We run rehabilitation wards for a public hospital group and are tendering for a machine that moves a patient's hip gently and continuously after surgery. The patient lies in bed, and the machine does the lifting that physiotherapists now do by hand.

1. It must flex the hip from 0 to 120 degrees and back, with speed adjustable up to about 3 degrees/s averaged over the stroke.
2. In the same movement it must swing the leg sideways by an amount set beforehand: up to 30 degrees outward or 10 inward, reached by 90 degrees of flexion. Staff must be able to limit knee bend.
3. Patients are 1.30 to 1.90 m tall. The design leg weighs 16 kg.
4. Mattress tops lie 600 to 800 mm above the floor. Clear height under the bed is 130 mm, and the aisle allows 300 mm beside it. At the foot end, open side rails 800 mm apart take 20 mm square spigots.
5. The patient must be able to stop it with one button. A broken button lead or an obstructed leg must also stop it. Without power the leg must stay up, and a nurse must be able to free it without tools.
6. Supply is 230 V, 110 W at most. IEC 60601-1 applies, Class I, Type B.
7. It will run six hours a day and be wiped with disinfectant. Whatever touches skin must come off for washing.
8. One person must be able to roll it between beds. Mass limit: 45 kg.
9. We expect 150 machines a year at no more than EUR 5,500 each. They will be built by a small metalworking shop that makes hospital furniture. It has two assemblers, and no budget for moulds or dies.

The designer's answer:

**What the leg asks of the machine**

1. **Load cases.** The 16 kg leg has its centre about 435 mm from the hip, so it loads the hip axis with 16 × 9.81 × 0.435 = 68 N m when level. I estimate 120 N m with the moving structure, and 160 N m when the machine also starts to swing the leg outward. Hip to knee is about 0.245 of stature and knee to sole about 0.285. That gives thighs of 318 to 466 mm and lower legs of 370 to 542 mm.

2. **The machine's hip axis runs beside the patient.** The flexion axis can pass through the patient's hip, because it runs across the bed. A sideways-swing axis through the hip would need structure under the pelvis. I put that axis 202 mm to the side, in a long unit lying on the mattress. At 30 degrees the cradle must then shift 202 × sin 30 = 101 mm along the thigh, and at 10 degrees inward 35 mm the other way. A patient who lies 20 mm farther from the axis needs 222 × sin 30 = 111 mm and 222 × sin 10 = 39 mm, so the cradle's slide has 112 mm and 42 mm.

**One motor for two movements**

3. **Flexion drive.** A gearmotor on the hip axis would need 160 N m at its output and a brake for power loss. A screw lying flat should need neither, and its housing is only 80 mm wide. A 24 V, 65 W gearmotor gives 5.6 N m to a Tr16x4 screw. At 36% efficiency that is 5.6 × 2π × 0.36 / 0.004 = 3.17 kN, or 2.55 kN after guide friction. A screw below 50% efficiency holds a still load, so no brake is fitted unless tests show creep.

4. **Link and crank.** A 257 mm link joins the screw's carriage to a crank pin 133 mm from the hip axis. The carriage force acts on an effective lever of 69 mm at 0 degrees, 140 at 50 and 60 at 120. That gives 176 N m for the level leg and never less than about 152. The stroke is 232 mm. At 86 rpm × 4 mm it takes 40 s, or 3 degrees/s.

5. **Sideways swing.** A second motor would need its own driver, limits and safety circuit, which the price can't carry. Instead, an 8 mm steel blade under the hub slides between two brass runners. Turning the blade before treatment makes the whole frame roll as the leg rises: tan(roll) = tan(setting) × sin(flexion). It peaks at 90 degrees, as the brief asks.

6. **Locking the blade.** Friction is a poor lock with a leg above it, so a sprung 5 mm hardened pin drops into one of seven holes on a 41 mm radius. I size it for 130 N m: 130 / 0.041 = 3.2 kN, or 161 MPa of shear. A thumb screw stops the setting at 10 degrees inward, which is all the slide can follow.

7. **Blade reaction.** Leg and cradle roll the frame with about 42 N m when level, and with up to about 60 N m at 10 degrees inward. At 50 mm that is 840 to 1,200 N on the runners. I design for 1.7 kN. One hip lug may take all of it: 1,700 × 80 / (40 × 12² / 6) = 142 MPa at the root. Hence 12 mm plate in S355.

**Letting the cradle follow the hip**

8. **Slide.** Eight ball bushes run on two 12 mm shafts, 46 mm apart. The roll moment puts 42 / 0.046 / 4 = 230 N on each, or 330 N at 60 N m, against 510 N allowed. Plain bushes would add friction that the patient's hip has to overcome. An 80 N gas spring just bears the slide and cradle, about 70 N, so the leg's own weight draws them in.

9. **Fitting the patient.** A slotted bar gives 112 mm of thigh length and a clamped tube another 40, so thighs from 318 to 470 mm fit without using up the float. The foot bow slides in the calf rails from 363 mm to about 560, where its knobs still grip. Knee stops go into five holes, 30 degrees apart.

**Standing beside a bed**

10. **Stand.** Clamping to the bed would leave a nurse lifting the whole drive. A wheeled column carries it, with long legs under the bed and short ones in the aisle. The legs are 115 mm high, with 118 mm at the column's foot. The box shelf reaches 263 mm from the column's bed-side face. A gas spring of 250 to 325 N balances the lifted unit through 250 mm of travel, and a lever clamps it.

11. **Foot bar.** Two sliding tubes and a post carry a bar whose spigots enter the bed's rail ends, 800 mm apart. This steadies the far end of the unit.

**Stopping safely**

12. **Reversal.** The carriage pushes two cursors on a trip rod, and the rod works the limit switches. Two cut-outs open the motor's line 0.7 mm later, whatever the controller does.

13. **Stop button and obstruction.** The normally closed button is in series with a self-holding relay, so a press or a broken lead drops it. Motor current, compared with a limit for each angle, drops it too. This saves a load cell. Two hand knobs free the cradle without power.

14. **Fingers and cables.** The deck slot is 7 mm wide and a clear guard stands round the hub on three sides. One eight-core cable runs from the box behind the column to the drive, with free loops for column travel and roll. The cradle has no wiring.

**How 150 a year are made**

- There is no budget for moulds or dies, so the shop saws, laser-cuts, bends, mills and turns, with simple jigs and forms of its own.
- Legs, outer column, base tubes and base plates: S235, welded and powder-coated. The inner column and arm are chromed S355. Bores that must line up are finished after welding.
- Hub, crank, yoke, spine and the cradle's cheeks, rails and bows: S355, chromed, because they carry the leg. The cradle's arm and slotted bar are 304.
- Bearing blocks, carriage and slide: 6061-T6, milled, to hold mass down. The carriage's three lengthwise bores are made in one set-up, so that they stay parallel.
- Drive housing and control box: folded DC01, with a 5052 front panel. The guard is 6 mm PET, bent hot over a form.
- Pads: quilted fabric held by hook tape, so that they peel off.
- Bought: gearmotor, screw set, bearings, gas springs, switches, transformer, castors and knobs.

**Assembly and service**

1. Weld and coat the stand; fit castors, inner column and gas spring.
2. Build head, screw, carriage and motor into the open channel; locate each bulkhead with spring pins, then close the deck.
3. Fit latch, yoke and blade to the hub, then hang the hub between its lugs and add the link.
4. Lower the frame on to the base, fit the guard, and bolt the unit to the arm.
5. Add foot bar, slide and cradle; then set the box on its shelf and plug in.

The hood comes off for switches and junction board. Clips release the link pins.

**Check against the brief**

- Flexion 0 to 120 degrees: travel met. Torque at the level leg is 176 N m against 160, a thin margin to be tested.
- Speed: about 3 degrees/s on average is met. Adjusting it, like reversing, needs the controller's firmware, which isn't in the design yet.
- Swing 30 degrees out, 10 in: met at 90 degrees of flexion. It can't be had independently of flexion. The slide keeps 11 mm in hand at 30 degrees and 7 mm at 10 degrees inward. A patient who lies 20 mm farther from the axis takes 20 × sin 30 = 10 mm and 20 × sin 10 = 3.5 mm of that. More than 22 mm farther, the slide would pull on the fresh hip, so it needs more travel, or a mark that shows staff where the hip must lie. At 45 degrees of flexion the cradle also stands 202 × sin 22 × cos 45 = 54 mm off across the thigh; what that does to the hip must be worked out before release.
- Knee limit: met, five positions.
- Stature: not shown. 318 to 470 mm and 363 to 560 mm cover these average proportions, but with nothing to spare for the shortest thigh and 4 mm for the longest; to be tested on short and tall patients, and the bar's slot lengthened if they need it.
- Mattress 600 to 800 mm: met; the underside travels from 584 to 834 mm.
- Under-bed height: met, 118 mm. Aisle: met, 263 mm plus up to 37 mm of gap to the bed. Rail ends: met, 20 mm square spigots 800 mm apart.
- Stop, broken lead, obstruction: provided for; trip levels to be tested.
- Holding and release without power: the two thigh knobs release the cradle, while someone holds the leg. Holding isn't certain: the thread rises 4 / (π × 14) = 0.09, and greased bronze may have friction of only 0.1. If the screw creeps when tested under vibration, the motor needs a brake.
- 110 W: missed by this sum. The motor circuit takes 27 V × 3.5 A = 95 W; with about 2 V lost in the rectifier and a transformer of about 90%, that is 29 × 3.5 / 0.9 = 113 W. The chopper must hold the motor to its rated 24 V, and the total then be tested.
- Safety with a stripped nut: missed. It would drop the leg, so before release the carriage needs a second, unloaded nut on the screw to catch it, and a sign that shows staff when it has. The carriage's bore has 28 mm free behind the first nut. Still to be worked out are how the second one is kept from turning there and yet floats free of load, and how its catch shows outside the closed housing. The model has a single nut and no sign.
- The rest of IEC 60601-1, six hours a day and disinfectant: to be tested, nut wear above all. Weld fatigue at the lugs, with some 270 cycles a day, is still to be calculated.
- Washable pads: met.
- Mass: met on an estimate of under 40 kg, to be weighed. Rolling by one person: to be tested.
- EUR 5,500: not costed. The single motor, current-based load trip and absence of moulds and dies serve it. Whether two assemblers can build 150 a year is open until the assembly hours are known.

Weak spots that stay open: a 130 N push at the heel should lower the foot by about 17 mm, an estimate to be tested. Changing to the other leg means unbolting the arm, turning stand and cradle, sliding the foot bar across, and moving the side stop. That is a technician's job, and the buyer must be asked whether the wards can work so.

One more stays open: a push at the guard's rim could pinch a finger against the moving hub. I estimate that 50 N would spring a 4 mm guard by up to 21 mm. Stiffness grows with the cube of thickness, so at 6 mm it is 21 × (4 / 6)³ = 6 mm, for about 0.2 kg more. Before release the guard must be proved with that push at full swing.

design.py (build123d, millimetres) builds the pieces and their assembly, and ends with product, the parts list, where each made piece names the folder of its shop programs. Its other words: bodies: what moves as one, the first standing still; joins: how the copies of a body hold; joints: a tree, each at 0 in the pose drawn; stops: copies that meet at the end of a range; loops: pins that close a linkage; couples: gears, screws, belts and cables; followers: pushed along until they touch; springs: their two ends; cables: drawn only; order: each copy with the way it comes from, and how far; show: about six seconds of the product at work; along: threaded on before the wire is fixed; in_place: wound, tied or threaded where it sits; carries: the load of its use; yearly: how many are made in a year; spec: the ratings, loads, sizes and flows of such a product; drives: what moves each axis; tools: tool points with their payload; unit: two parts of one bought reducer or screw. Part 1 of 5:

FILE: design.py
"""Bedside continuous passive motion machine for the hip.

x runs across the bed toward the patient, y toward the foot end. Axes A (flexion), B (abduction) and C (blade setting) meet at the unit's centre.
The patient's hip lies on A, beside B; the slide's float takes up the length that this costs in abduction.
"""
from functools import cache
from math import asin, atan, atan2, cos, degrees, dist, hypot, radians, sin, sqrt, tan

from build123d import *


HIP_HEIGHT = 696
FLEXION, FLEXION_MAX = 35, 120
BLADE_SET, BLADE_MAX = 10, 30
KNEE_BEND, KNEE_MAX, KNEE_STEP = 60, 120, 30

# Threads, pivots and fits
PITCH = {3: 0.5, 4: 0.7, 5: 0.8, 6: 1, 8: 1.25, 10: 1.5, 12: 1.75}
CLEAR = {3: 3.4, 4: 4.5, 5: 5.5, 6: 6.6, 8: 9}
PIVOT_D, PIVOT_SEAT, PIVOT_PLAY, BUSH_FLANGE = 12, 14, 0.03, 1  # f7 journals in PTFE-lined bushes
SHANK_D, SHANK_L, SHANK_PRESS, SHANK_PLAY = 10, 15, 0.03, 0.02
PIN_D, PIN_SEAT, PIN_PLAY, PIN_GROOVE = 10, 12, 0.04, 8
END_PLAY, FRAME_PLAY, LEAD_IN = 0.1, 0.5, 0.4  # play between machined faces, and between bent or welded frames
DOWEL_PRESS = 0.03  # an m6 dowel's seat is reamed this much under size
GUIDE_D, GUIDE_SEAT = 12, 14
PLUG_HEAD = 4  # of the round tube plugs

# Stand
STAND_X, STAND_Y = -174, 313
LEG_W, LEG_H, LEG_WALL, LEG_Z = 25, 50, 1.5, 90
LEG_CORNER = (0, 105)
LONG_LEG, LONG_SPLAY, SHORT_LEG, SHORT_SPLAY = 495, 23, 205, 27
LEG_MITRE = (LONG_SPLAY + SHORT_SPLAY) / 2
LEG_TOP, LEG_FOOT = LEG_Z + LEG_H / 2, LEG_Z - LEG_H / 2
CASTOR_INSET, CASTOR_WHEEL, CASTOR_TRAIL = 32, 50, 15
WELD_NUT = {6: (11, 5), 8: (14, 6.5)}  # DIN 929: across flats, height
RIVET_NUT = {4: (6, 10, 9, 0.8), 5: (7, 12, 10, 1), 10: (13, 17, 17, 1.5)}  # hole, length, flange and its thickness
CASTOR_TOP = LEG_FOOT - RIVET_NUT[10][3]
COLUMN, COLUMN_WALL, COLUMN_FOOT, COLUMN_TOP = 35, 2, 90, 510
CROSS_X = (COLUMN + LEG_W) / 2
FOOT_DISC, FOOT_DISC_T = 62, 3
LEVER_Z, STOP_Z = 497, 487
LEVER_PAD = (28, 24, 8)
INNER, INNER_FOOT, ARM_H, ARM_WALL, ARM_END = 30, 105, 20, 3, 70
LIFT_DOWN, LIFT_UP, STOP_SLOT = 10, 240, 8.5
STRUT_Z = (173, 574)  # the bolts of the column's gas spring
STRUT_SLEEVE, STRUT_BORE = (8, 6.2), 8.1  # sleeves keep the bolts from crushing the tubes
GAS_EYE, LIFT_GAS, FLOAT_GAS = 16, (19, 300, 8, 345), (15, 155, 6, 140)  # cylinder and rod, each as diameter and length

# Shelf and control box
BOX_X, BOX_Y, BOX_Z = -314, 84, 334
BOX_W, BOX_L, BOX_H, BOX_SLOPE = 176, 285, 86, 37
COVER_T, CHASSIS_T, CHASSIS_RIM, PANEL_T = 1, 1.5, 2, 2
PANEL_L = round(BOX_H / sin(radians(BOX_SLOPE)))
BOX_FOOT, BOX_FOOT_X, BOX_FOOT_Y = 15, 76, (60, 265)
HANDLE_X, HANDLE_Y, HANDLE_SPAN = 68, 66, 102
ROCKER_AT, ROCKER_CUT = (-38, 106), (22, 30)
LAMP_AT, SPEED_AT, POT_TURN, POT_HOLE = [(-40, 80), (-40, 44)], (33, 48), 270, 10.2
LOAD_AT, DIAL_D, DIAL_T = (20, 16), 30, 0.5  # the load knob is on the rear wall, out of the patient's reach
BOARD_W, BOARD_L, BOARD_T, BOARD_Y, BOARD_LIFT = 130, 96, 1.6, 129, 10
BOARD_PLUGS = {"supply": (14, 41), "motor": (-30, 41), "signals": (-46, 42), "remote": (-57, 27), "speed": (33, -19), "lamps": (-14, -19), "load": (46, -31)}
BOARD_HOLES = [(x, y) for x in (-60, 60) for y in (-43, 43)]
TRAFO_AT, TRAFO_D, TRAFO_H, EARTH_AT = (-10, 228), 92, 44, (52, 215)
INLET_AT, INLET_CUT, INLET_SCREWS = (52, 44), (27.5, 31.5), 36  # IEC 60320 C14 with fuse drawer
PANEL_EARTH, COVER_EARTH = (10, 112), (52, 180)
SOCKET_AT, SOCKET_D = [(-56, 60), (-56, 28)], 16  # M16 circular sockets
SHELF_T, SHELF_H, SHELF_SCREW = 1.5, 14, (56, 7)
SHELF_WINDOWS, SHELF_WINDOW_W = [(16, 68), (96, 185), (213, 269)], 124  # they let air to the box's floor
SHELF_Z = BOX_Z - CHASSIS_T - BOX_FOOT - SHELF_T
HANGER_D, HANGER_R, HANGER_X, HANGER_TIP = 10, 15, -29, -240
HANGER_Y = {"rear": (-30, -30), "front": (-56, -147)}  # at the bracket, under the shelf
BRACKET_W, BRACKET_T, BRACKET_TOP, BRACKET_FOOT, BRACKET_REACH, BRACKET_STUDS = 30, 4, 457, 400, 46, (411, 434)

# Base on the mattress, from the unit's centre
TUBE_D, TUBE_WALL, TUBE_X, TUBE_Z, TUBE_FROM, TUBE_TO = 20, 1.5, 65, -70, 55, 705
PLATE_T = 8
PLATE_Z = TUBE_Z - TUBE_D / 2
PLATE_TOP = PLATE_Z + PLATE_T
PLATE_X = TUBE_X - sqrt((TUBE_D / 2) ** 2 - (PLATE_TOP - TUBE_Z) ** 2)
NOSE_R, NOSE_TO, CROSS_PLATE, ARM_BOLT_X = 33, 112, 44, 40
ARM_TOP = HIP_HEIGHT + PLATE_Z
SUPPORT_T, SUPPORT_R, SUPPORT_FOOT, SUPPORT_SCREW_X = 12, 14, 56, 17
DISC_D, DISC_T, DISC_WASHER = 56, 6, 1.5
SWIVEL_L = DISC_T + DISC_WASHER + PLATE_T + BUSH_FLANGE + 2 * END_PLAY  # faced to suit the plate
DISC_TOP = PLATE_TOP + DISC_WASHER + DISC_T
RUNNER_R, RUNNER_H, RUNNER_PLAY, RUNNER_SCREW = 17, 20, 0.1, (9, 6.5)
GUARD_R, GUARD_T, GUARD_NOSE, GUARD_TO, GUARD_TOP, GUARD_LOW = 82, 6, 15, 200, 54, -47
GUARD_RISE = (62, 182)  # the rim climbs between these distances from the tip of the nose
GUARD_SCREW_Y = (125, 180)
GUARD_TABS, GUARD_TAB_L, TAB_PLAY = (45, 120, 178), 24, 0.15
FLOOR_T, FLOOR_RIM, FLOOR_GAP, FLOOR_SCREWS = 6, 7, 12, [(-40, 98), (40, 98), (0, -22)]
FLOOR_Z = PLATE_Z - FLOOR_GAP
STEADY_D, STEADY_WALL, STEADY_L, STEADY_END, STEADY_LOCK = 16, 1.5, 560, 1030, 687
TIE_Y, DRIVE_CABLE = (400, 610), 6.4
STEADY_BAR, POST_Y, POST_D, POST_H = (26, 10), 1000, 22, 288
CLAMP_Z, CLAMP_W, CLAMP_H, CLAMP_FRONT = -58, 40, 50, 22
BAR, BAR_Y, BAR_Z, BAR_FROM, BAR_L, BAR_VENT = 25, 70, 26, -108, 780, 10
BAR_LOCK_Y = BAR_Y - 8  # the knob presses beside the tube's wall
UPRIGHT, UPRIGHT_H, UPRIGHT_OVER, SPIGOT, SPIGOT_L = (20, 40), 250, 17, 20, 90

# Rocking frame, from the unit's centre
FRAME_X, FRAME_FOOT, SEAM_Z, DECK_Z, HOOD_Z = 40, -54, -5, 20, 66.5
CHANNEL_T, DECK_T = 1.5, 1.5
HEAD_Y, FRAME_FROM, FRAME_TO, HOOD_FROM = 80, 96, 660, 455
HEAD_X, HEAD_FOOT, HEAD_SPIGOT = 46, -28, 14
LUG_T, LUG_R, LUG_ROOT = 12, 12, 40
THRUST_Y, THRUST_T, MOTOR_Y, MOTOR_T, TAIL_T, RETAINER_T = 432, 25, 498, 10, 16, 3
SIDE_SCREW_Z, FOOT_SCREW_X, DECK_SCREW_X = -20, 24, 11
BULKHEAD_PLAY, FRAME_PIN_X, FRAME_PIN_L, LEAD_WAY = 0.2, 13, 12, 8
BEARING, BEARING_SPACER = (10, 30, 9), (16, 3)  # 7200 B
ROD_X, ROD_Z, ROD_L, SCREW_Z, SCREW_LEAD = 25, 2, 370, -18, 4
RETAINER_SCREWS, MOTOR_PCD, MOTOR_D, MOTOR_L = [(-21, -30), (21, -30), (0, 7)], 40, 58, 130
CARRIAGE_X, CARRIAGE_Y, CARRIAGE_Z, NUT_D, NUT_SCREW_X = 36, (-28, 34), (-36, 14), 26, 19
SENSOR_X, SENSOR_Y, SENSOR, WIPER_L = -22, 126, (13, 266, 0.6), 25
FIN_T, EYE_T, FIN_R, LINK_Z = 6, 10, 12, 44
LINK_L, LINK_W, LINK_H, FORK_DEPTH = 257, 22, 20, 22
FORKS = (EYE_T + 0.4, FIN_T + 2.4)  # the crank's eye locates the link sideways; on the fin it floats
LINK_SEAM, SEAM_W, SEAM_DEPTH = 29, 1.5, 0.4
LINK_RELIEF, RELIEF_DEPTH, RELIEF_R = (92, 165), 4, 12  # hub and blade pass under it until the cut-out has opened
TRIP_X, TRIP_Z, TRIP_FROM, TRIP_L = -28, 45, 110, 434
TRIP_AF = 6  # hexagon bar: neither the rod nor its cursors can turn toward the link
TRIP_TRAVEL, CUT_OUT_LAG = 2.4, 0.7  # the limit switches trip at half of the travel, and the cut-outs this much later
TRIP_POSTS, TRIP_POST_D, TRIP_Y = (120, 468), 14, 533
STRIKER_Y, STRIKER, STRIKER_SCREW_Z = 15, (32, 24, 22), 5.5
CURSOR_D, CURSOR_T, CURSOR_STOP_D = 18, 10, 2
FLAG_X, FLAG_Z, FLAG_T, FLAG_STEP = (-8, 14), (-8, 13), 10, 4  # from the trip rod
SWITCH, SWITCH_HOLES, SWITCH_LIFT = (28, 16, 10), [(-11.1, 5.15), (11.1, -5.15)], 18  # V3 microswitch
SWITCH_X, PLUNGER_X = TRIP_X + 19, -9.5
HOOD_POSTS = [(20, 478), (0, 562), (-18, 634)]
HOOD_PLUGS, HOOD_PLUG_D = [(505, 41), (564, 41)], 20
GLAND_X, GLAND_Z = 20, 43
JUNCTION_AT, JUNCTION_W, JUNCTION_L = (14, 611), 42, 66
JUNCTION_PLUGS = {"supply": (8, 14), "motor": (-10, 14), "signals": (0, 28), "cut-outs": (-1, -8), "limits": (-7, -20), "sensor": (8, -20)}
JUNCTION_HOLES = [(x, y) for x in (-17, 17) for y in (-29, 29)]
DECK_EARTH = (-24, 616)
SCALE_X, SCALE_W, SCALE_T = -25, 14, 0.8
DECK_SLOT = (FRAME_FROM + HEAD_SPIGOT + 1, THRUST_Y - 1, FIN_T + 1)  # under the 8 mm that IEC 60601-1 allows for a finger; the fin stops 18 short of its ends

# Beam: y along the thigh, z in front of it
HUB_X, HUB_Y, HUB_T = HEAD_X - BUSH_FLANGE - END_PLAY, (-11, 50), 24
CRANK_ANGLE, CRANK_WEB, CRANK_TOP, CRANK_T, CRANK_DEPTH, CRANK_W = 55, 23, 204, 4, 25, (72, 48)
CRANK_FOOT = (HUB_T / 2 + CRANK_WEB * cos(radians(CRANK_ANGLE))) / sin(radians(CRANK_ANGLE))
CRANK_PIN, CRANK_LUG = (62, 118), (85, 145)  # across and along the crank
YOKE_T, YOKE_R, YOKE_W, YOKE_BACK, YOKE_TOE, YOKE_FAN, LOCK_R = 5, 7.5, 30, -27, 10, 31.5, 22
CLIP_T, CLIP_GROOVE = 1, 1.1  # DIN 6799 8
YOKE_TOP, YOKE_FOOT = HUB_T / 2 + CLIP_GROOVE + END_PLAY + YOKE_T, -HUB_T / 2 - FRAME_PLAY - YOKE_T
QUADRANT_R, QUADRANT_HALF, INDEX_R, INDEX_D, INDEX_DEPTH, INDEX_STEP = 47, 38, 41, 5, 4, 10
SIDE_STOP, SIDE_STOP_HEAD, SIDE_STOP_STUD = (35, 16), (10, 12), 8
LATCH_W, LATCH_H, LATCH_LIFT, LEVER_SLEEVE, LEVER_STUD = 11, 10, 4.5, (8, 22, 6.2), 30
LATCH_Z, LATCH_Y = YOKE_FOOT + YOKE_T, (LOCK_R + INDEX_R) / 2
SPRING_D, SPRING_WIRE, SPRING_COILS, SPRING_FREE, SPRING_BORE, SPRING_SEAT = 6, 0.6, 6, 17, 6.5, 7
BLADE_R, BLADE_T, BLADE_SPAN = 58, 8, (127, 288)
BLADE_TOE, BLADE_HORN, BLADE_WELD = 24, -12, 4  # it is welded to the yoke from under the quadrant, round the back, to behind the pin's head
SPINE, SPINE_WALL, SPINE_Z, SPINE_END, SPINE_VENT = (40, 30), 3, 128, 519, (320, 6)
SPINE_TOP, SPINE_FOOT = SPINE_Z + SPINE[1] / 2, SPINE_Z - SPINE[1] / 2
RAIL_X, RAIL_Z = 23, 165
ROOT_Y, ROOT_T, ROOT_X, ROOT_Z, TIP_T, BLOCK_SCREW_X = 144, 26, 35, (110, 192), 20, 9
BEAM_COVER_L, BEAM_COVER_T, BEAM_COVER_H, BEAM_COVER_SCREWS = 108, 3, 35, (190, 258)
SLIDE_X, SLIDE_Y, SLIDE_Z, SIDE_T = 35, (335, 457), (146, 186), 4
BALL_BUSH = (19, 28)  # KH1228, two at each end of each bore
SIDE_SCREWS = [(376, 179), (396, 155), (416, 179)]
# 30 degrees of abduction draw the slide 202 x sin 30 = 101 toward the root, and 10 inward run it 35 out. For a hip 20 farther from axis B these are 111 and 39. It has both at every length of thigh.
SET_TUBE_D, SET_TUBE_WALL, SET_TUBE_TO, FLOAT, FLOAT_PIN_Y, FLOAT_PIN_D = 20, 2, 469, 112, 462, 6
TRIM, TRIM_STOP_Y, TRIM_SLOT = 40, 380, 5.2  # the black knob's share of the thigh's length
SET_TUBE_BORE, TIP_POCKET_D = SET_TUBE_D + 0.25, SET_TUBE_D + 1
LENGTH_LOCK_Y, LENGTH_LOCK_TILT = 449, 25
CRADLE_ARM, CRADLE_ARM_Y, DROP_FOOT = (35, 20), 412, 51
THIGH_BAR_T, THIGH_BAR_H, THIGH_BAR_Z, THIGH_BAR_LAP = 8, 36, 28, 28
THIGH_RANGE, THIGH_KNOBS, THIGH_SLOT = (-92, 20), 50, 8.3  # the slotted bar's share
WINDOW_PLAY, WINDOW_RIM, ARM_TAIL = 0.15, 8, SLIDE_X + SIDE_T + 2

# Cradle: from the middle of the knee axis
CRADLE_X, THIGH_L, CALF_L = 202, 450, 520
CHEEK_X, CHEEK_T, CHEEK_TAIL = 104, 8, -80
STOP_R, STOP_D, END_STOP_D = 40, 6, 8
KNEE_KNOB = (3, (25, 9))  # neck and grip: it is low, so that it passes the base tube with the leg level
THIGH_RAIL_D, THIGH_RAIL = 14, (-226, -38)  # they end inside the pad, clear of the groin at the shortest thigh
CALF_RAIL, CALF_WALL, CALF_FROM, CALF_TO = 16, 1.5, -24, 346
CALF_X = CHEEK_X - FRAME_PLAY - BUSH_FLANGE - CALF_RAIL / 2
STOP_ANGLES = [-degrees(asin((CALF_RAIL + STOP_D) / 2 / STOP_R)) - a for a in range(0, KNEE_MAX + 1, KNEE_STEP)]
END_STOP = (-(CALF_RAIL + END_STOP_D) / 2 / tan(radians((180 - KNEE_MAX) / 2)), -(CALF_RAIL + END_STOP_D) / 2)
BOW_X, BOW_W, BOW_T, BOW_R, BOW_DEPTH, THIGH_BOW_Y, CALF_BOW_Y, CALF_LOCK_Y = 96, 25, 8, 56, 84, -178, 235, 305
FOOT_ROD_D, FOOT_ROD_FROM, FOOT_ROD_R = 12, 250, 30
SOLE_W, SOLE_T, SOLE_Y, SOLE_TILT, ROLLER_AT = 124, 2, (-66, 125), 25, (-52, -52)
ROLLER_D, ROLLER_W, ROLLER_BORE = 60, 18, 12.2
PAD_T, PAD_FLAP, PAD_DEPTH, PAD_R, BINDING_W, BINDING_T = 4, 42, 80, 56, 7, 5
THIGH_WRAP, CALF_WRAP = (CHEEK_X - THIGH_RAIL_D / 2, THIGH_RAIL_D / 2 + 0.05, 0), (CALF_X, CALF_RAIL / 2, 5.5)  # x, radius and height of the fold over a rail
THIGH_PAD, CALF_PADS = (-288, 138), [(72, 104), (196, 137)]  # start, length
THIGH_FLAP, THIGH_FLAP_W, THIGH_FLAP_R = (-295, -100), 58, 30
SIDE_PAD, SIDE_PAD_Z = (62, 378), (-53, 0)
STRAP_T, INSTEP, HEEL = 4, (8, 62, 76), (66, 60)

REMOTE_AT = (200, -220, 722)  # in the patient's hand

UP, DOWN, LEFT, RIGHT, HEADWARD, FOOTWARD = (0, 0, 1), (0, 0, -1), (-1, 0, 0), (1, 0, 0), (0, -1, 0), (0, 1, 0)
SIDES = (-1, 1)
ON, UNDER = (Align.CENTER, Align.CENTER, Align.MIN), (Align.CENTER, Align.CENTER, Align.MAX)


def polar(r, angle):
    return r * cos(radians(angle)), r * sin(radians(angle))


def crank_pin(flexion):
    """y and z of the crank pin in the rocking frame."""
    return polar(hypot(*CRANK_PIN), degrees(atan2(CRANK_PIN[1], CRANK_PIN[0])) + flexion + CRANK_ANGLE - 90)


def carriage_y(flexion):
    y, z = crank_pin(flexion)
    return y + sqrt(LINK_L**2 - (z - LINK_Z) ** 2)


def roll(flexion, blade):
    """The blade stays upright between its runners, so tan(roll) = tan(blade setting) x sin(flexion)."""
    return degrees(atan(tan(radians(blade)) * sin(radians(flexion))))


def hip_shift(flexion, blade):
    """How far the patient's hip, and with it the cradle, moves out along the beam."""
    return round(CRADLE_X * sin(radians(roll(flexion, blade))) * sin(radians(flexion)))


def at(origin, z=UP, x=None):
    return Location(Plane(origin, x_dir=x, z_dir=z))


ROLL = roll(FLEXION, BLADE_SET)
RUN_OUT = SPINE_END - TIP_T - SLIDE_Y[1]
SET_TUBE_FROM, TIP_POCKET = ROOT_Y + ROOT_T + FLOAT, SET_TUBE_TO + PLUG_HEAD - SLIDE_Y[1]
FLOAT_EYE_Y = FLOAT_PIN_Y - (FLOAT_PIN_D + GAS_EYE) / 2
THIGH_STUDS = [(CRADLE_ARM_Y - THIGH_L + (s * THIGH_KNOBS - sum(THIGH_RANGE)) / 2, THIGH_BAR_Z) for s in SIDES]
SWIVEL_TURN = degrees(asin(sin(radians(BLADE_SET)) * cos(radians(FLEXION))))
PIN_Y, PIN_Z = crank_pin(FLEXION)
TRAVEL = (carriage_y(FLEXION_MAX), carriage_y(0))
SUPPORT_Y = (HEAD_Y - BUSH_FLANGE - FRAME_PLAY - SUPPORT_T / 2, FRAME_TO + BUSH_FLANGE + FRAME_PLAY + SUPPORT_T / 2)
BULKHEAD_Y = (FRAME_FROM + HEAD_SPIGOT / 2, THRUST_Y + THRUST_T / 2, FRAME_TO - TAIL_T / 2)
SWITCH_Y = FLAG_T / 2 + TRIP_TRAVEL + SWITCH[1] / 2
DROP_X = CRADLE_X - CHEEK_X - CHEEK_T - THIGH_BAR_T - CRADLE_ARM[1] / 2
ARM_Z = SLIDE_Z[1] + CRADLE_ARM[1] / 2
CURSOR_Y = (TRAVEL[0] + STRIKER_Y - CURSOR_T / 2 - 0.2, TRAVEL[1] + STRIKER_Y + STRIKER[1] + CURSOR_T / 2 + 0.2)  # at their stops, just past the end marks
CURSOR_STOP_Y = [y + s * (CURSOR_T + CURSOR_STOP_D) / 2 for y, s in zip(CURSOR_Y, (-1, 1))]
BLOCK_Y = (ROOT_Y + ROOT_T / 2, SPINE_END - TIP_T / 2)

WORLD = Location()
STAND = Pos(STAND_X, STAND_Y, 0)
BOX = Pos(BOX_X, BOX_Y, BOX_Z)
PANEL = BOX * Rot(BOX_SLOPE, 0, 0)
FACE = PANEL * Pos(0, 0, PANEL_T)
BOARD = BOX * Pos(0, BOARD_Y, BOARD_LIFT - CHASSIS_T)
UNIT = Pos(0, 0, HIP_HEIGHT)
SWIVEL = UNIT * Pos(0, 0, DISC_TOP) * Rot(0, 0, SWIVEL_TURN)
CLAMP = UNIT * Pos(0, POST_Y, CLAMP_Z)
FRAME = UNIT * Rot(0, ROLL, 0)
CARRIAGE = FRAME * Pos(0, carriage_y(FLEXION), 0)
JUNCTION = FRAME * Pos(*JUNCTION_AT, DECK_Z - DECK_T + BOARD_LIFT)
LINK = FRAME * at((0, PIN_Y, PIN_Z), RIGHT, (0, carriage_y(FLEXION) - PIN_Y, LINK_Z - PIN_Z))
BEAM = FRAME * Rot(FLEXION, 0, 0)
CRANK = BEAM * Rot(CRANK_ANGLE, 0, 0) * Pos(0, 0, -CRANK_WEB)
YOKE = BEAM * Rot(0, 0, BLADE_SET)
THIGH = BEAM * Pos(CRADLE_X, THIGH_L, 0)
CALF = THIGH * Rot(-KNEE_BEND, 0, 0)
FOOT_ROD_Z = (CALF_RAIL - FOOT_ROD_D) / 2 - CALF_WALL  # the knobs press the foot bow against the top of its tubes
SOLE = CALF * Pos(0, CALF_L, FOOT_ROD_Z) * Rot(90 - SOLE_TILT, 0, 0)
REMOTE = Pos(REMOTE_AT)


# Features


def drill(d, depth, spots, out=UP):
    """Holes into the face that looks toward out."""
    with Locations(*[at(p, out) for p in spots]):
        Cylinder(d / 2, depth, align=UNDER, mode=Mode.SUBTRACT)


def tap(d, depth, spots, out=UP):
    """Blind threads, drilled three pitches deeper."""
    drill(d, depth, spots, out)
    drill(d - PITCH[d], depth + 3 * PITCH[d], spots, out)


def sink(mouth, spots, out=UP):
    """Countersinks and lead-ins of 90 degrees."""
    with Locations(*[at(p, out) for p in spots]):
        Cone(0, mouth / 2, mouth / 2, align=UNDER, mode=Mode.SUBTRACT)


def seat(d, depth, spots, out=UP):
    """Reamed or bored through, with a lead-in."""
    drill(d, depth, spots, out)
    sink(d + 2 * LEAD_IN, spots, out)


def hexagon(af, height, z=0, mode=Mode.ADD, plane=Plane.XY):
    with BuildSketch(plane.offset(z)) as section:
        RegularPolygon(af / 2, 6, major_radius=False)
    extrude(section.sketch, height, mode=mode)


def hull(plane, *circles):
    """The outline drawn tight round circles (x, y, r), taken anticlockwise."""
    spans = []
    for (x0, y0, r0), (x1, y1, r1) in zip(circles, circles[1:] + circles[:1]):
        out = degrees(atan2(y1 - y0, x1 - x0) + asin((r0 - r1) / hypot(x1 - x0, y1 - y0))) - 90
        spans.append((Vector(x0, y0) + polar(r0, out), Vector(x1, y1) + polar(r1, out)))
    with BuildSketch(plane) as sketch:
        with BuildLine():
            for (a, b), (c, _) in zip(spans, spans[1:] + spans[:1]):
                Line(a, b)
                if (c - b).length > 1e-6:
                    TangentArc(b, c, tangent=b - a)
        make_face()
    return sketch.sketch


def folded(plane, start, heading, run, t):
    """Section of a sheet t thick whose middle runs from start through straight lengths and bends (angle, inner radius)."""
    p = Vector(start)
    with BuildSketch(plane) as sketch:
        with BuildLine():
            Line(p + polar(t / 2, heading + 90), p + polar(t / 2, heading - 90))
            for step in run:
                if isinstance(step, tuple):
                    turn, r = step[0], step[1] + t / 2
                    inward = heading + (90 if turn > 0 else -90)
                    centre = p + polar(r, inward)
                    for s in SIDES:
                        ThreePointArc(*[centre - polar(r + s * t / 2, inward + turn * k / 2) for k in range(3)])
                    p, heading = centre - polar(r, inward + turn), heading + turn
                else:
                    for s in SIDES:
                        edge = p + polar(t / 2, heading + 90 * s)
                        Line(edge, edge + polar(step, heading))
                    p += polar(step, heading)
            Line(p + polar(t / 2, heading + 90), p + polar(t / 2, heading - 90))
        make_face()
    return sketch.sketch


def channel(plane, width, height, t, r=None):
    """U section with the outside of its floor on the plane's x axis; a negative height turns it over."""
    r, s = r or t, 1 if height > 0 else -1
    leg = abs(height) - r - t
    return folded(plane, (-(width - t) / 2, height), -90 * s, [leg, (90 * s, r), width - 2 * (r + t), (90 * s, r), leg], t)


def box_tube(plane, w, h, wall):
    with BuildSketch(plane) as sketch:
        RectangleRounded(w, h, wall + 1)
        RectangleRounded(w - 2 * wall, h - 2 * wall, 1, mode=Mode.SUBTRACT)
    return sketch.sketch


def mitre(point, waste):
    """Saws off all that lies from point toward waste."""
    split(bisect_by=Plane(point, z_dir=waste), keep=Keep.BOTTOM)


def across(y):
    """Sketch plane for x and z at y; extrude by a negative amount toward the foot end."""
    return Plane.XZ.offset(-y)


@cache
def round_tube(d, length, bore=0):
    with BuildPart() as tube:
        Cylinder(d / 2, length, align=ON)
        if bore:
            Hole(bore / 2)
    return tube.part


@cache
def bent_rod(d, radius, corners):
    with BuildPart() as rod:
        with BuildLine() as path:
            p = Vector(corners[0])
            for a, b, c in zip(*(map(Vector, corners[k:]) for k in range(3))):
                into, out = (b - a).normalized(), (c - b).normalized()
                back = radius * tan(radians(into.get_angle(out)) / 2)
                Line(p, b - into * back)
                p = b + out * back
                TangentArc(b - into * back, p, tangent=into)
            Line(p, corners[-1])
        with BuildSketch(Plane(corners[0], z_dir=Vector(corners[1]) - corners[0])):
            Circle(d / 2)
        sweep(path=path.wire())
    return rod.part


# Stand


def make_leg(length, hand):
    with BuildPart() as leg:
        extrude(box_tube(Plane.YZ.offset(-LEG_W), LEG_W, LEG_H, LEG_WALL), length + LEG_W)
        mitre((0, 0, 0), (-1, hand * tan(radians(LEG_MITRE)), 0))
        drill(RIVET_NUT[10][0], LEG_WALL, [(length - CASTOR_INSET, 0, -LEG_H / 2)], DOWN)
    return leg.part


def make_long_leg_far():
    return make_leg(LONG_LEG, 1)


def make_long_leg_near():
    return make_leg(LONG_LEG, -1)


def make_short_leg_far():
    return make_leg(SHORT_LEG, -1)


def make_short_leg_near():
    return make_leg(SHORT_LEG, 1)


def cross_half(x, splay):
    """Half the length of the cross tube at x, between the legs' inner faces."""
    return LEG_CORNER[1] + abs(x - LEG_CORNER[0]) * tan(radians(splay)) - LEG_W / 2 / cos(radians(splay))


def make_cross_tube(x, splay):
    half = cross_half(x, splay)
    with BuildPart() as tube:
        extrude(box_tube(Plane.YZ, LEG_W, LEG_W, LEG_WALL), half + LEG_W, both=True)
        for s in SIDES:
            mitre((s * half, 0, 0), (s, -tan(radians(splay)), 0))
        drill(4, LEG_WALL, [(0, 0, -LEG_W / 2)], DOWN)  # vent
    return tube.part


def make_outer_cross_tube():
    return make_cross_tube(-CROSS_X, SHORT_SPLAY)


def make_inner_cross_tube():
    return make_cross_tube(CROSS_X, LONG_SPLAY)


def make_column():
    with BuildPart() as column:
        extrude(box_tube(Plane.XY, COLUMN, COLUMN, COLUMN_WALL), COLUMN_TOP - COLUMN_FOOT)
        drill(CLEAR[8], COLUMN_WALL, [(-COLUMN / 2, 0, LEVER_Z - COLUMN_FOOT)], LEFT)
        drill(CLEAR[8], COLUMN_WALL, [(0, -COLUMN / 2, STOP_Z - COLUMN_FOOT)], HEADWARD)
        for d, depth in ((STRUT_BORE, COLUMN_WALL), (CLEAR[6], COLUMN)):
            drill(d, depth, [(0, -COLUMN / 2, STRUT_Z[0] - COLUMN_FOOT)], HEADWARD)
    return column.part


def make_lever_pad():
    """Leads the clamp's pull into the column's side walls."""
    w, h, t = LEVER_PAD
    with BuildPart() as pad:
        with BuildSketch():
            RectangleRounded(w, h, 3)
        extrude(amount=t)
        drill(8, t, [(0, 0, t)])
    return pad.part


def make_foot_disc():
    with BuildPart() as disc:
        with BuildSketch():
            Circle(FOOT_DISC / 2)
            RectangleRounded(COLUMN + 0.4, COLUMN + 0.4, 2, mode=Mode.SUBTRACT)
        extrude(amount=FOOT_DISC_T)
    return disc.part


def make_inner_column():
    """Its origin is where its axis meets the arm's."""
    top = ARM_TOP - ARM_H / 2
    with BuildPart() as column:
        extrude(box_tube(Plane.XY.offset(INNER_FOOT - top), INNER, INNER, ARM_WALL), ARM_TOP - INNER_FOOT + ARM_H)
        mitre((0, 0, 0), (ARM_H, 0, INNER))
        with BuildSketch(across(-INNER / 2)):  # the stop screw's slot
            with Locations((0, STOP_Z + (LIFT_DOWN - LIFT_UP) / 2 - top)):
                SlotOverall(LIFT_UP + LIFT_DOWN + STOP_SLOT, STOP_SLOT, rotation=90)
        extrude(amount=-ARM_WALL, mode=Mode.SUBTRACT)
        with BuildSketch(across(-INNER / 2)):  # the foot passes the gas spring's lower bolt
            with Locations((0, INNER_FOOT - top)):
                SlotCenterToCenter(2 * (STRUT_Z[0] + LIFT_DOWN - INNER_FOOT), STOP_SLOT, rotation=90)
        extrude(amount=-INNER, mode=Mode.SUBTRACT)
        for d, depth in ((STRUT_BORE, ARM_WALL), (CLEAR[6], INNER)):
            drill(d, depth, [(0, -INNER / 2, STRUT_Z[1] - top)], HEADWARD)
    return column.part


def make_arm():
    with BuildPart() as arm:
        extrude(box_tube(Plane.YZ.offset(-INNER), INNER, ARM_H, ARM_WALL), ARM_END - STAND_X + INNER)
        mitre((0, 0, 0), (-ARM_H, 0, -INNER))
        drill(CLEAR[8], ARM_WALL, [(s * ARM_BOLT_X - STAND_X, 0, ARM_H / 2) for s in SIDES])
        drill(14, ARM_WALL, [(s * ARM_BOLT_X - STAND_X, 0, -ARM_H / 2) for s in SIDES], DOWN)  # lets the heads in
    return arm.part


def make_shelf_bracket():
    bend = 2 * BRACKET_T
    with BuildPart() as bracket:
        run = [BRACKET_TOP - BRACKET_FOOT - bend, (90, BRACKET_T), BRACKET_REACH - bend]
        extrude(folded(Plane.YZ, (-BRACKET_T / 2, 0), 90, run, BRACKET_T), BRACKET_W / 2, both=True)
        drill(CLEAR[6], BRACKET_T, [(0, 0, z - BRACKET_FOOT) for z in BRACKET_STUDS], FOOTWARD)
    return bracket.part


def hanger_corners(which):
    """From the column's axis, at the height of the hanger's lower run."""
    (y0, y1), top = HANGER_Y[which], BRACKET_TOP - SHELF_Z + HANGER_D
    return (BRACKET_W / 2, y0, top), (HANGER_X, y0, top), (HANGER_X, y1, 0), (HANGER_TIP, y1, 0), (HANGER_TIP, y1, 30)


def make_rear_hanger():
    return bent_rod(HANGER_D, HANGER_R, hanger_corners("rear"))


def make_front_hanger():
    return bent_rod(HANGER_D, HANGER_R, hanger_corners("front"))


def make_shelf():
    with BuildPart() as shelf:
        extrude(channel(Plane.XZ, BOX_W, SHELF_H, SHELF_T), BOX_L / 2 - 2 * SHELF_T, both=True)
        extrude(channel(Plane.YZ, BOX_L, SHELF_H, SHELF_T), BOX_W / 2 - 3 * SHELF_T, both=True)
        with BuildSketch():
            for y0, y1 in SHELF_WINDOWS:
                with Locations((0, (y0 + y1 - BOX_L) / 2)):
                    RectangleRounded(SHELF_WINDOW_W, y1 - y0, 10)
        extrude(amount=SHELF_T, mode=Mode.SUBTRACT)
        drill(3, SHELF_T, [(-BOX_W / 2, SHELF_SCREW[0] - BOX_L / 2, SHELF_SCREW[1])], LEFT)
    return shelf.part


# Control box: from the middle of its front edge


def make_chassis():
    t = CHASSIS_T
    with BuildPart() as chassis:
        with BuildSketch():
            with Locations((0, -CHASSIS_RIM)):
                Rectangle(BOX_W + 2 * CHASSIS_RIM, BOX_L + CHASSIS_RIM - 2 * t, align=(Align.CENTER, Align.MIN))
        extrude(amount=-t)
        wall = folded(Plane.YZ, (BOX_L - 2 * t, -t / 2), 0, [(90, t), BOX_H - t - 2.5], t)  # rear wall
        extrude(wall, BOX_W / 2 - 1.5, both=True)
        drill(CLEAR[4], t, [(s * BOX_FOOT_X, y, 0) for s in SIDES for y in BOX_FOOT_Y])
        drill(4.2, t, [(x, BOARD_Y + y, 0) for x, y in BOARD_HOLES])
        drill(CLEAR[6], t, [(*TRAFO_AT, 0)])
        drill(4, t, [(*EARTH_AT, 0)])
        drill(SOCKET_D + 0.3, t, [(x, BOX_L, z) for x, z in SOCKET_AT], FOOTWARD)
        drill(POT_HOLE, t, [(LOAD_AT[0], BOX_L, LOAD_AT[1])], FOOTWARD)
        drill(CLEAR[3], t, [(INLET_AT[0] + s * INLET_SCREWS / 2, BOX_L, INLET_AT[1]) for s in SIDES], FOOTWARD)
        with BuildSketch(across(BOX_L)):
            with Locations(INLET_AT):
                RectangleRounded(*INLET_CUT, 1)
            with Locations((-10, 62)), GridLocations(9, 0, 7, 1):  # vents
                SlotOverall(24, 3, rotation=90)
        extrude(amount=t, mode=Mode.SUBTRACT)
        with BuildSketch():
            with Locations((0, 70)), GridLocations(9, 0, 11, 1):
                SlotOverall(30, 3, rotation=90)
        extrude(amount=-t, mode=Mode.SUBTRACT)
    return chassis.part


def make_box_cover():
    t, bend = COVER_T, 2 * COVER_T
    slope, rise = Plane(Rot(BOX_SLOPE, 0, 0)), tan(radians(BOX_SLOPE))
    toe = bend / sin(radians(BOX_SLOPE))
    brow = toe + (BOX_H - bend) / rise
    with BuildPart() as cover:
        extrude(channel(Plane((0, brow, BOX_H), RIGHT, HEADWARD), BOX_W, bend - BOX_H, t), BOX_L - brow, FOOTWARD)
        for s in SIDES:
            x = s * (BOX_W - t) / 2
            with BuildSketch(Plane.YZ.offset(x)):
                Polygon((toe + 6, bend), (brow, bend), (brow, BOX_H - bend), (toe + 6, 6 * rise), align=None)
            extrude(amount=t / 2, both=True)
            for y, length, width in ((BOX_FOOT_Y[0], BOX_FOOT_Y[1] - BOX_FOOT_Y[0], 8), *[(y, 0, 17) for y in BOX_FOOT_Y]):  # foot flange
                extrude(folded(across(y - 14), (x, bend), -90, [(-90 * s, t), width], t), length + 28, FOOTWARD)
            face = Plane(slope.from_local_coords((0, 11, 0)), RIGHT, -slope.y_dir)
            extrude(folded(face, (x, -bend), 90, [(90 * s, t), 26], t), PANEL_L - 25, slope.y_dir)  # panel flange
        drill(5.4, t, [(s * BOX_FOOT_X, y, t) for s in SIDES for y in BOX_FOOT_Y])
        drill(4, t, [(*COVER_EARTH, BOX_H)])
        drill(CLEAR[4], t, [slope.from_local_coords(p) for p in HANDLE_FEET], slope.z_dir)
    return cover.part


HANDLE_FEET = [(s * HANDLE_X, HANDLE_Y + k * HANDLE_SPAN / 2) for s in SIDES for k in SIDES]
SPEED_TICKS = [90 + POT_TURN * (k / 10 - 0.5) for k in range(11)]
TICK_W, TICK_DEPTH = 0.3, 0.3


def engrave(lines, z):
    with BuildSketch(Plane.XY.offset(z)) as ticks:
        for (x0, y0), (x1, y1) in lines:
            with Locations(((x0 + x1) / 2, (y0 + y1) / 2)):
                Rectangle(dist((x0, y0), (x1, y1)), TICK_W, rotation=degrees(atan2(y1 - y0, x1 - x0)))
    extrude(ticks.sketch, -TICK_DEPTH, mode=Mode.SUBTRACT)


def panel_ticks():
    return [[(SPEED_AT[0] + polar(r, a)[0], SPEED_AT[1] + polar(r, a)[1]) for r in (15, 19)] for a in SPEED_TICKS]


def make_panel():
    with BuildPart() as panel:
        with BuildSketch():
            RectangleRounded(BOX_W, PANEL_L, 2, align=(Align.CENTER, Align.MIN))
            with Locations(ROCKER_AT):
                RectangleRounded(ROCKER_CUT[0] + 0.2, ROCKER_CUT[1] + 0.2, 0.5, mode=Mode.SUBTRACT)
        extrude(amount=PANEL_T)
        drill(CLEAR[4], PANEL_T, [(*p, PANEL_T) for p in HANDLE_FEET])
        drill(8.2, PANEL_T, [(*p, PANEL_T) for p in LAMP_AT])
        drill(POT_HOLE, PANEL_T, [(*SPEED_AT, PANEL_T)])
        drill(4, PANEL_T, [(*PANEL_EARTH, PANEL_T)])
        engrave(panel_ticks(), PANEL_T)
    return panel.part


def bare_board(w, length, holes):
    with BuildPart() as board:
        with BuildSketch():
            Rectangle(w, length)
        extrude(amount=BOARD_T)
        drill(3.2, BOARD_T, [(*p, BOARD_T) for p in holes])
    return board.part


def make_board():
    return bare_board(BOARD_W, BOARD_L, BOARD_HOLES)


def make_junction_board():
    return bare_board(JUNCTION_W, JUNCTION_L, JUNCTION_HOLES)


# Base on the mattress


def make_base_tube():
    with BuildPart() as tube:
        Cylinder(TUBE_D / 2, TUBE_TO - TUBE_FROM, align=ON)
        Hole(TUBE_D / 2 - TUBE_WALL)
        drill(CLEAR[6], TUBE_D, [(TUBE_D / 2, 0, STEADY_LOCK - TUBE_FROM)], RIGHT)  # right through, so that one tube serves both sides
        drill(RIVET_NUT[5][0], TUBE_D / 2, [(0, TUBE_D / 2, y - TUBE_FROM) for y in GUARD_SCREW_Y], FOOTWARD)
    return tube.part


def support_screws(y):
    spots = [(s * SUPPORT_SCREW_X, y, 0) for s in SIDES]
    drill(CLEAR[6], PLATE_T, spots, DOWN)
    sink(13.6, spots, DOWN)


def make_nose_plate():
    edge = PLATE_X - 3
    with BuildPart() as plate:
        extrude(hull(Plane.XY, (0, 0, NOSE_R), (edge, TUBE_FROM + 8, 3), (edge, NOSE_TO, 3), (-edge, NOSE_TO, 3), (-edge, TUBE_FROM + 8, 3)), PLATE_T, UP)
        seat(PIVOT_SEAT, PLATE_T, [(0, 0, 0)], DOWN)
        support_screws(SUPPORT_Y[0])
        drill(5, PLATE_T, [(*p, PLATE_T) for p in FLOOR_SCREWS])
    return plate.part


def make_cross_plate():
    """One takes the arm's bolts, the other the rear support."""
    with BuildPart() as plate:
        with BuildSketch():
            RectangleRounded(2 * PLATE_X, CROSS_PLATE, 3)
        extrude(amount=PLATE_T)
        drill(8, PLATE_T, [(s * ARM_BOLT_X, 0, PLATE_T) for s in SIDES])
        support_screws(0)
    return plate.part


def make_support():
    foot = SUPPORT_FOOT / 2
    with BuildPart() as support:
        extrude(hull(Plane.XZ, (0, 0, SUPPORT_R), (-foot, PLATE_TOP, 0), (foot, PLATE_TOP, 0)), SUPPORT_T / 2, both=True)
        seat(PIVOT_SEAT, SUPPORT_T, [(0, SUPPORT_T / 2, 0)], FOOTWARD)
        tap(6, 14, [(s * SUPPORT_SCREW_X, 0, PLATE_TOP) for s in SIDES], DOWN)
    return support.part


RUNNER_SCREWS = [(s * RUNNER_SCREW[0], k * RUNNER_SCREW[1]) for s in SIDES for k in SIDES]


def make_swivel():
    """The blade's side force, 0.8 to 1.7 kN, tilts it on to the thrust washer above the plate and the bush's flange below."""
    with BuildPart() as swivel:
        Cylinder(DISC_D / 2, DISC_T, align=UNDER)
        Cylinder((PIVOT_D - PIN_PLAY) / 2, SWIVEL_L, align=UNDER)
        chamfer(swivel.edges().sort_by(Axis.Z)[0], LEAD_IN)
        tap(6, 10.5, [(0, 0, -SWIVEL_L)], DOWN)
        drill(5, DISC_T, [(*p, 0) for p in RUNNER_SCREWS])
    return swivel.part


def make_thrust_washer():
    return round_tube(DISC_D, DISC_WASHER, PIVOT_D + 0.4)


def make_runner():
    with BuildPart() as runner:
        with BuildSketch():
            Circle(RUNNER_R)
            split(bisect_by=Plane.YZ.offset(BLADE_T / 2 + RUNNER_PLAY))
        extrude(amount=RUNNER_H)
        drill(CLEAR[5], RUNNER_H, [(x, y, RUNNER_H) for x, y in RUNNER_SCREWS if x > 0])  # wide enough to set the blade's play
    return runner.part


def guard_rim(side, out):
    """Points along the guard's rising rim, out from the middle of its wall."""
    r, points = GUARD_R - GUARD_T / 2, []
    for k in range(15):
        s = GUARD_RISE[0] + (GUARD_RISE[1] - GUARD_RISE[0]) * k / 14
        turn = min(degrees(s / r), 90)
        x, y = polar(r + out, turn - 90)
        points.append((side * x, y + s - r * radians(turn), (GUARD_LOW + GUARD_TOP - (GUARD_TOP - GUARD_LOW) * cos(radians(180 * k / 14))) / 2 - FLOOR_Z))
    return points


TAB_SPOTS = [(s * (GUARD_R - GUARD_T / 2), y) for s in SIDES for y in GUARD_TABS]


def make_guard():
    """Each side is screwed to its base tube and stands with three tabs in the floor, so that a push at the rim only springs it."""
    straight = GUARD_TO - GUARD_NOSE
    with BuildPart() as guard:
        run = [straight, (180, GUARD_R - GUARD_T), straight]
        extrude(folded(Plane.XY, (GUARD_T / 2 - GUARD_R, straight), -90, run, GUARD_T), GUARD_TOP - FLOOR_Z - 0.5, UP)
        rims = []
        for out in (-GUARD_T, GUARD_T):  # the opening in which the crank swings back
            low = [(*polar(GUARD_R - GUARD_T / 2 + out, a), GUARD_LOW - FLOOR_Z) for a in range(-126, -53, 6)]
            points = guard_rim(-1, out)[::-1] + low + guard_rim(1, out)
            rims.append(Edge.make_spline(points, parameters=[float(k) for k in range(len(points))]))
        extrude(Face.make_surface_from_curves(*rims), GUARD_TOP - GUARD_LOW, UP, mode=Mode.SUBTRACT)
        with Locations(*[(x, y - GUARD_NOSE) for x, y in TAB_SPOTS]):
            Box(GUARD_T, GUARD_TAB_L, FLOOR_T - 0.5, align=UNDER)
        drill(CLEAR[5], 2 * GUARD_R, [(GUARD_R, y - GUARD_NOSE, TUBE_Z - FLOOR_Z) for y in GUARD_SCREW_Y], RIGHT)
    return guard.part


def make_guard_floor():
    r = GUARD_R + FLOOR_RIM
    with BuildPart() as floor:
        extrude(hull(Plane.XY, (0, GUARD_NOSE, r), (r - 6, GUARD_TO, 6), (6 - r, GUARD_TO, 6)), FLOOR_T, UP)
        with Locations(*TAB_SPOTS):
            Box(GUARD_T + 2 * TAB_PLAY, GUARD_TAB_L + 4 * TAB_PLAY, FLOOR_T, align=ON, mode=Mode.SUBTRACT)
        drill(CLEAR[5], FLOOR_T, [(*p, 0) for p in FLOOR_SCREWS], DOWN)
    return floor.part


def make_steady_tube():
    return round_tube(STEADY_D, STEADY_L, STEADY_D - 2 * STEADY_WALL)


def make_steady_bar():
    with BuildPart() as bar:
        Box(2 * TUBE_X - STEADY_D, *STEADY_BAR)
    return bar.part


def make_post():
    return round_tube(POST_D, POST_H, POST_D - 2 * STEADY_WALL)


def make_bar_clamp():
    with BuildPart() as clamp:
        with BuildSketch():
            with Locations((0, -CLAMP_FRONT)):
                RectangleRounded(CLAMP_W, CLAMP_FRONT + BAR_Y + BAR / 2, 4, align=(Align.CENTER, Align.MIN))
        extrude(amount=CLAMP_H)
        with Locations((0, -CLAMP_FRONT, CLAMP_H / 2)):  # the post's eye is half as high as the jaw
            Box(CLAMP_W, CLAMP_FRONT + BAR_Y - BAR, CLAMP_H, align=(Align.CENTER, Align.MIN, Align.MIN), mode=Mode.SUBTRACT)
        with Locations((0, BAR_Y, BAR_Z - BAR / 2)):
            Box(CLAMP_W, BAR, BAR + 0.5, align=ON, mode=Mode.SUBTRACT)
        seat(POST_D + 0.25, CLAMP_H / 2, [(0, 0, CLAMP_H / 2)])
        drill(6, CLAMP_FRONT, [(0, -CLAMP_FRONT, CLAMP_H / 4)], HEADWARD)
        drill(8, CLAMP_H - BAR_Z, [(0, BAR_LOCK_Y, CLAMP_H)])
    return clamp.part


def make_foot_bar():
    with BuildPart() as bar:
        extrude(box_tube(Plane.YZ, BAR, BAR, LEG_WALL), BAR_L)
        drill(RIVET_NUT[4][0], LEG_WALL, [(BAR_VENT, -BAR / 2, 0)], HEADWARD)  # vent for welding
    return bar.part


def make_upright():
    with BuildPart() as upright:
        extrude(box_tube(Plane.XY, *UPRIGHT, LEG_WALL), UPRIGHT_H)
    return upright.part


def make_spigot():
    with BuildPart() as spigot:  # enters the end of the bed's side rail
        extrude(box_tube(Plane.XY, SPIGOT, SPIGOT, LEG_WALL), SPIGOT_L)
    return spigot.part

# Rocking frame


def make_channel():
    """This and the deck keep the frame's own coordinates."""
    with BuildPart() as body:
        extrude(channel(Plane((0, FRAME_FROM, FRAME_FOOT), RIGHT, HEADWARD), 2 * FRAME_X, SEAM_Z - FRAME_FOOT - 0.3, CHANNEL_T), FRAME_TO - FRAME_FROM, FOOTWARD)
        drill(CLEAR[5], 2 * FRAME_X, [(FRAME_X, y, SIDE_SCREW_Z) for y in BULKHEAD_Y[:2]], RIGHT)
        drill(CLEAR[5], CHANNEL_T, FOOT_SCREWS, DOWN)
        drill(4, CHANNEL_T, FRAME_PINS, DOWN)
    return body.part


FOOT_SCREWS = [(s * FOOT_SCREW_X, y, FRAME_FOOT) for y in (*BULKHEAD_Y, MOTOR_Y + MOTOR_T / 2) for s in SIDES]
FRAME_PINS = [(s * FRAME_PIN_X, y, FRAME_FOOT) for y in (*BULKHEAD_Y, MOTOR_Y + MOTOR_T / 2) for s in SIDES]
DECK_SCREWS = [(s * DECK_SCREW_X, y, DECK_Z) for y in BULKHEAD_Y for s in SIDES]
SWITCH_SCREWS = [(SWITCH_X + x, TRIP_Y + s * (SWITCH_Y + y)) for s in SIDES for x, y in SWITCH_HOLES]
LEAD_HOLE, LEAD_HOLE_D = (-20, 592), 18  # its grommet passes the motor's plug


def make_deck():
    with BuildPart() as deck:
        extrude(channel(Plane((0, FRAME_FROM, DECK_Z), RIGHT, HEADWARD), 2 * FRAME_X, SEAM_Z - DECK_Z, DECK_T), FRAME_TO - FRAME_FROM, FOOTWARD)
        with BuildSketch(Plane.XY.offset(DECK_Z)):
            with Locations((0, DECK_SLOT[0])):
                RectangleRounded(DECK_SLOT[2], DECK_SLOT[1] - DECK_SLOT[0], 2, align=(Align.CENTER, Align.MIN))
        extrude(amount=-DECK_T, mode=Mode.SUBTRACT)
        drill(CLEAR[4], DECK_T, DECK_SCREWS + [(TRIP_X, y, DECK_Z) for y in TRIP_POSTS] + [(*p, DECK_Z) for p in HOOD_POSTS])
        drill(4.2, DECK_T, [(*p, DECK_Z) for p in SWITCH_SCREWS])  # clinch nuts
        drill(4.2, DECK_T, [(JUNCTION_AT[0] + x, JUNCTION_AT[1] + y, DECK_Z) for x, y in JUNCTION_HOLES])  # standoffs
        drill(4, DECK_T, [(*DECK_EARTH, DECK_Z)])  # earth stud
        drill(LEAD_HOLE_D, DECK_T, [(*LEAD_HOLE, DECK_Z)])  # leads of motor and sensor
    return deck.part


def make_hood():
    t, height = DECK_T, HOOD_Z - DECK_Z
    with BuildPart() as hood:
        extrude(channel(Plane((0, HOOD_FROM, HOOD_Z), RIGHT, HEADWARD), 2 * FRAME_X, -height, t), FRAME_TO - HOOD_FROM - 2 * t, FOOTWARD)
        wall = folded(Plane.YZ, (FRAME_TO - 2 * t, HOOD_Z - t / 2), 0, [(-90, t), height - 2 * t - 0.5], t)
        extrude(wall, FRAME_X - 3 * t, both=True)
        drill(CLEAR[4], t, [(*p, HOOD_Z) for p in HOOD_POSTS])
        drill(12.3, t, [(GLAND_X, FRAME_TO, GLAND_Z)], FOOTWARD)
        drill(HOOD_PLUG_D, t, [(FRAME_X, *p) for p in HOOD_PLUGS], RIGHT)
    return hood.part


INSIDE_X, INSIDE_FOOT, INSIDE_TOP = FRAME_X - CHANNEL_T, FRAME_FOOT + CHANNEL_T, DECK_Z - DECK_T
ROD_SPOTS = [(s * ROD_X, ROD_Z) for s in SIDES]


def bulkhead(y, t, top=True, sides=True, lead_way=False):
    """A wall t thick across the channel, with the holes for the pins that locate it and the threads that hold it. Its round corners lead it in."""
    half = INSIDE_X - BULKHEAD_PLAY
    with BuildSketch(across(y)) as section:
        with Locations((0, INSIDE_FOOT)):
            RectangleRounded(2 * half, INSIDE_TOP - INSIDE_FOOT, 3, align=(Align.CENTER, Align.MIN))
        if lead_way:
            Polygon((-half, INSIDE_FOOT), (LEAD_WAY - half, INSIDE_FOOT), (-half, INSIDE_FOOT + LEAD_WAY), align=None, mode=Mode.SUBTRACT)
    extrude(section.sketch, t, FOOTWARD)
    tap(5, 10, [(s * FOOT_SCREW_X, y + t / 2, INSIDE_FOOT) for s in SIDES], DOWN)
    drill(4, FRAME_PIN_L, [(s * FRAME_PIN_X, y + t / 2, INSIDE_FOOT) for s in SIDES], DOWN)
    if top:
        tap(4, 8, [(s * DECK_SCREW_X, y + t / 2, INSIDE_TOP) for s in SIDES])
    if sides:
        for s in SIDES:
            tap(5, 10, [(s * half, y + t / 2, SIDE_SCREW_Z)], (s, 0, 0))


def make_head():
    """A bulkhead, and before it the bar to which the lugs are welded."""
    t = FRAME_FROM - HEAD_Y
    with BuildPart() as head:
        with Locations((0, 0, HEAD_FOOT)):
            Box(2 * HEAD_X, t, DECK_Z - HEAD_FOOT, align=(Align.CENTER, Align.MIN, Align.MIN))
        bulkhead(t, HEAD_SPIGOT)
        back = t + HEAD_SPIGOT
        seat(SHANK_D, back, [(0, 0, 0)], HEADWARD)
        seat(GUIDE_D, back, [(x, 0, z) for x, z in ROD_SPOTS], HEADWARD)
        seat(PIN_SEAT, back, [(0, back, SCREW_Z)], FOOTWARD)
    return head.part


def make_thrust_block():
    with BuildPart() as block:
        bulkhead(0, THRUST_T, lead_way=True)
        seat(BEARING[1], 2 * BEARING[2], [(0, 0, SCREW_Z)], HEADWARD)
        drill(24, THRUST_T, [(0, 0, SCREW_Z)], HEADWARD)
        seat(GUIDE_D, THRUST_T, [(x, 0, z) for x, z in ROD_SPOTS], HEADWARD)
        tap(4, 9, [(x, 0, z) for x, z in RETAINER_SCREWS], HEADWARD)
        drill(5, INSIDE_TOP - ROD_Z, [(x, THRUST_T / 2, INSIDE_TOP) for x, _ in ROD_SPOTS])
    return block.part


def make_retainer():
    corners = [(x, z - SCREW_Z, 6) for x, z in RETAINER_SCREWS]
    with BuildPart() as plate:
        extrude(hull(Plane.XY, corners[0], (0, 0, 20), corners[1], (0, 0, 20), corners[2], (0, 0, 20)), RETAINER_T, UP)
        drill(25, RETAINER_T, [(0, 0, RETAINER_T)])
        drill(CLEAR[4], RETAINER_T, [(x, y, RETAINER_T) for x, y, _ in corners])
    return plate.part


MOTOR_SCREWS = [polar(MOTOR_PCD / 2, a) for a in range(0, 360, 90)]


def make_motor_plate():
    with BuildPart() as plate:
        bulkhead(0, MOTOR_T, top=False, sides=False, lead_way=True)
        seat(25, MOTOR_T, [(0, MOTOR_T, SCREW_Z)], FOOTWARD)
        drill(CLEAR[5], MOTOR_T, [(x, MOTOR_T, SCREW_Z + z) for x, z in MOTOR_SCREWS], FOOTWARD)
    return plate.part


def make_tail():
    with BuildPart() as tail:
        bulkhead(0, TAIL_T, sides=False)
        seat(SHANK_D, TAIL_T, [(0, TAIL_T, 0)], FOOTWARD)
    return tail.part
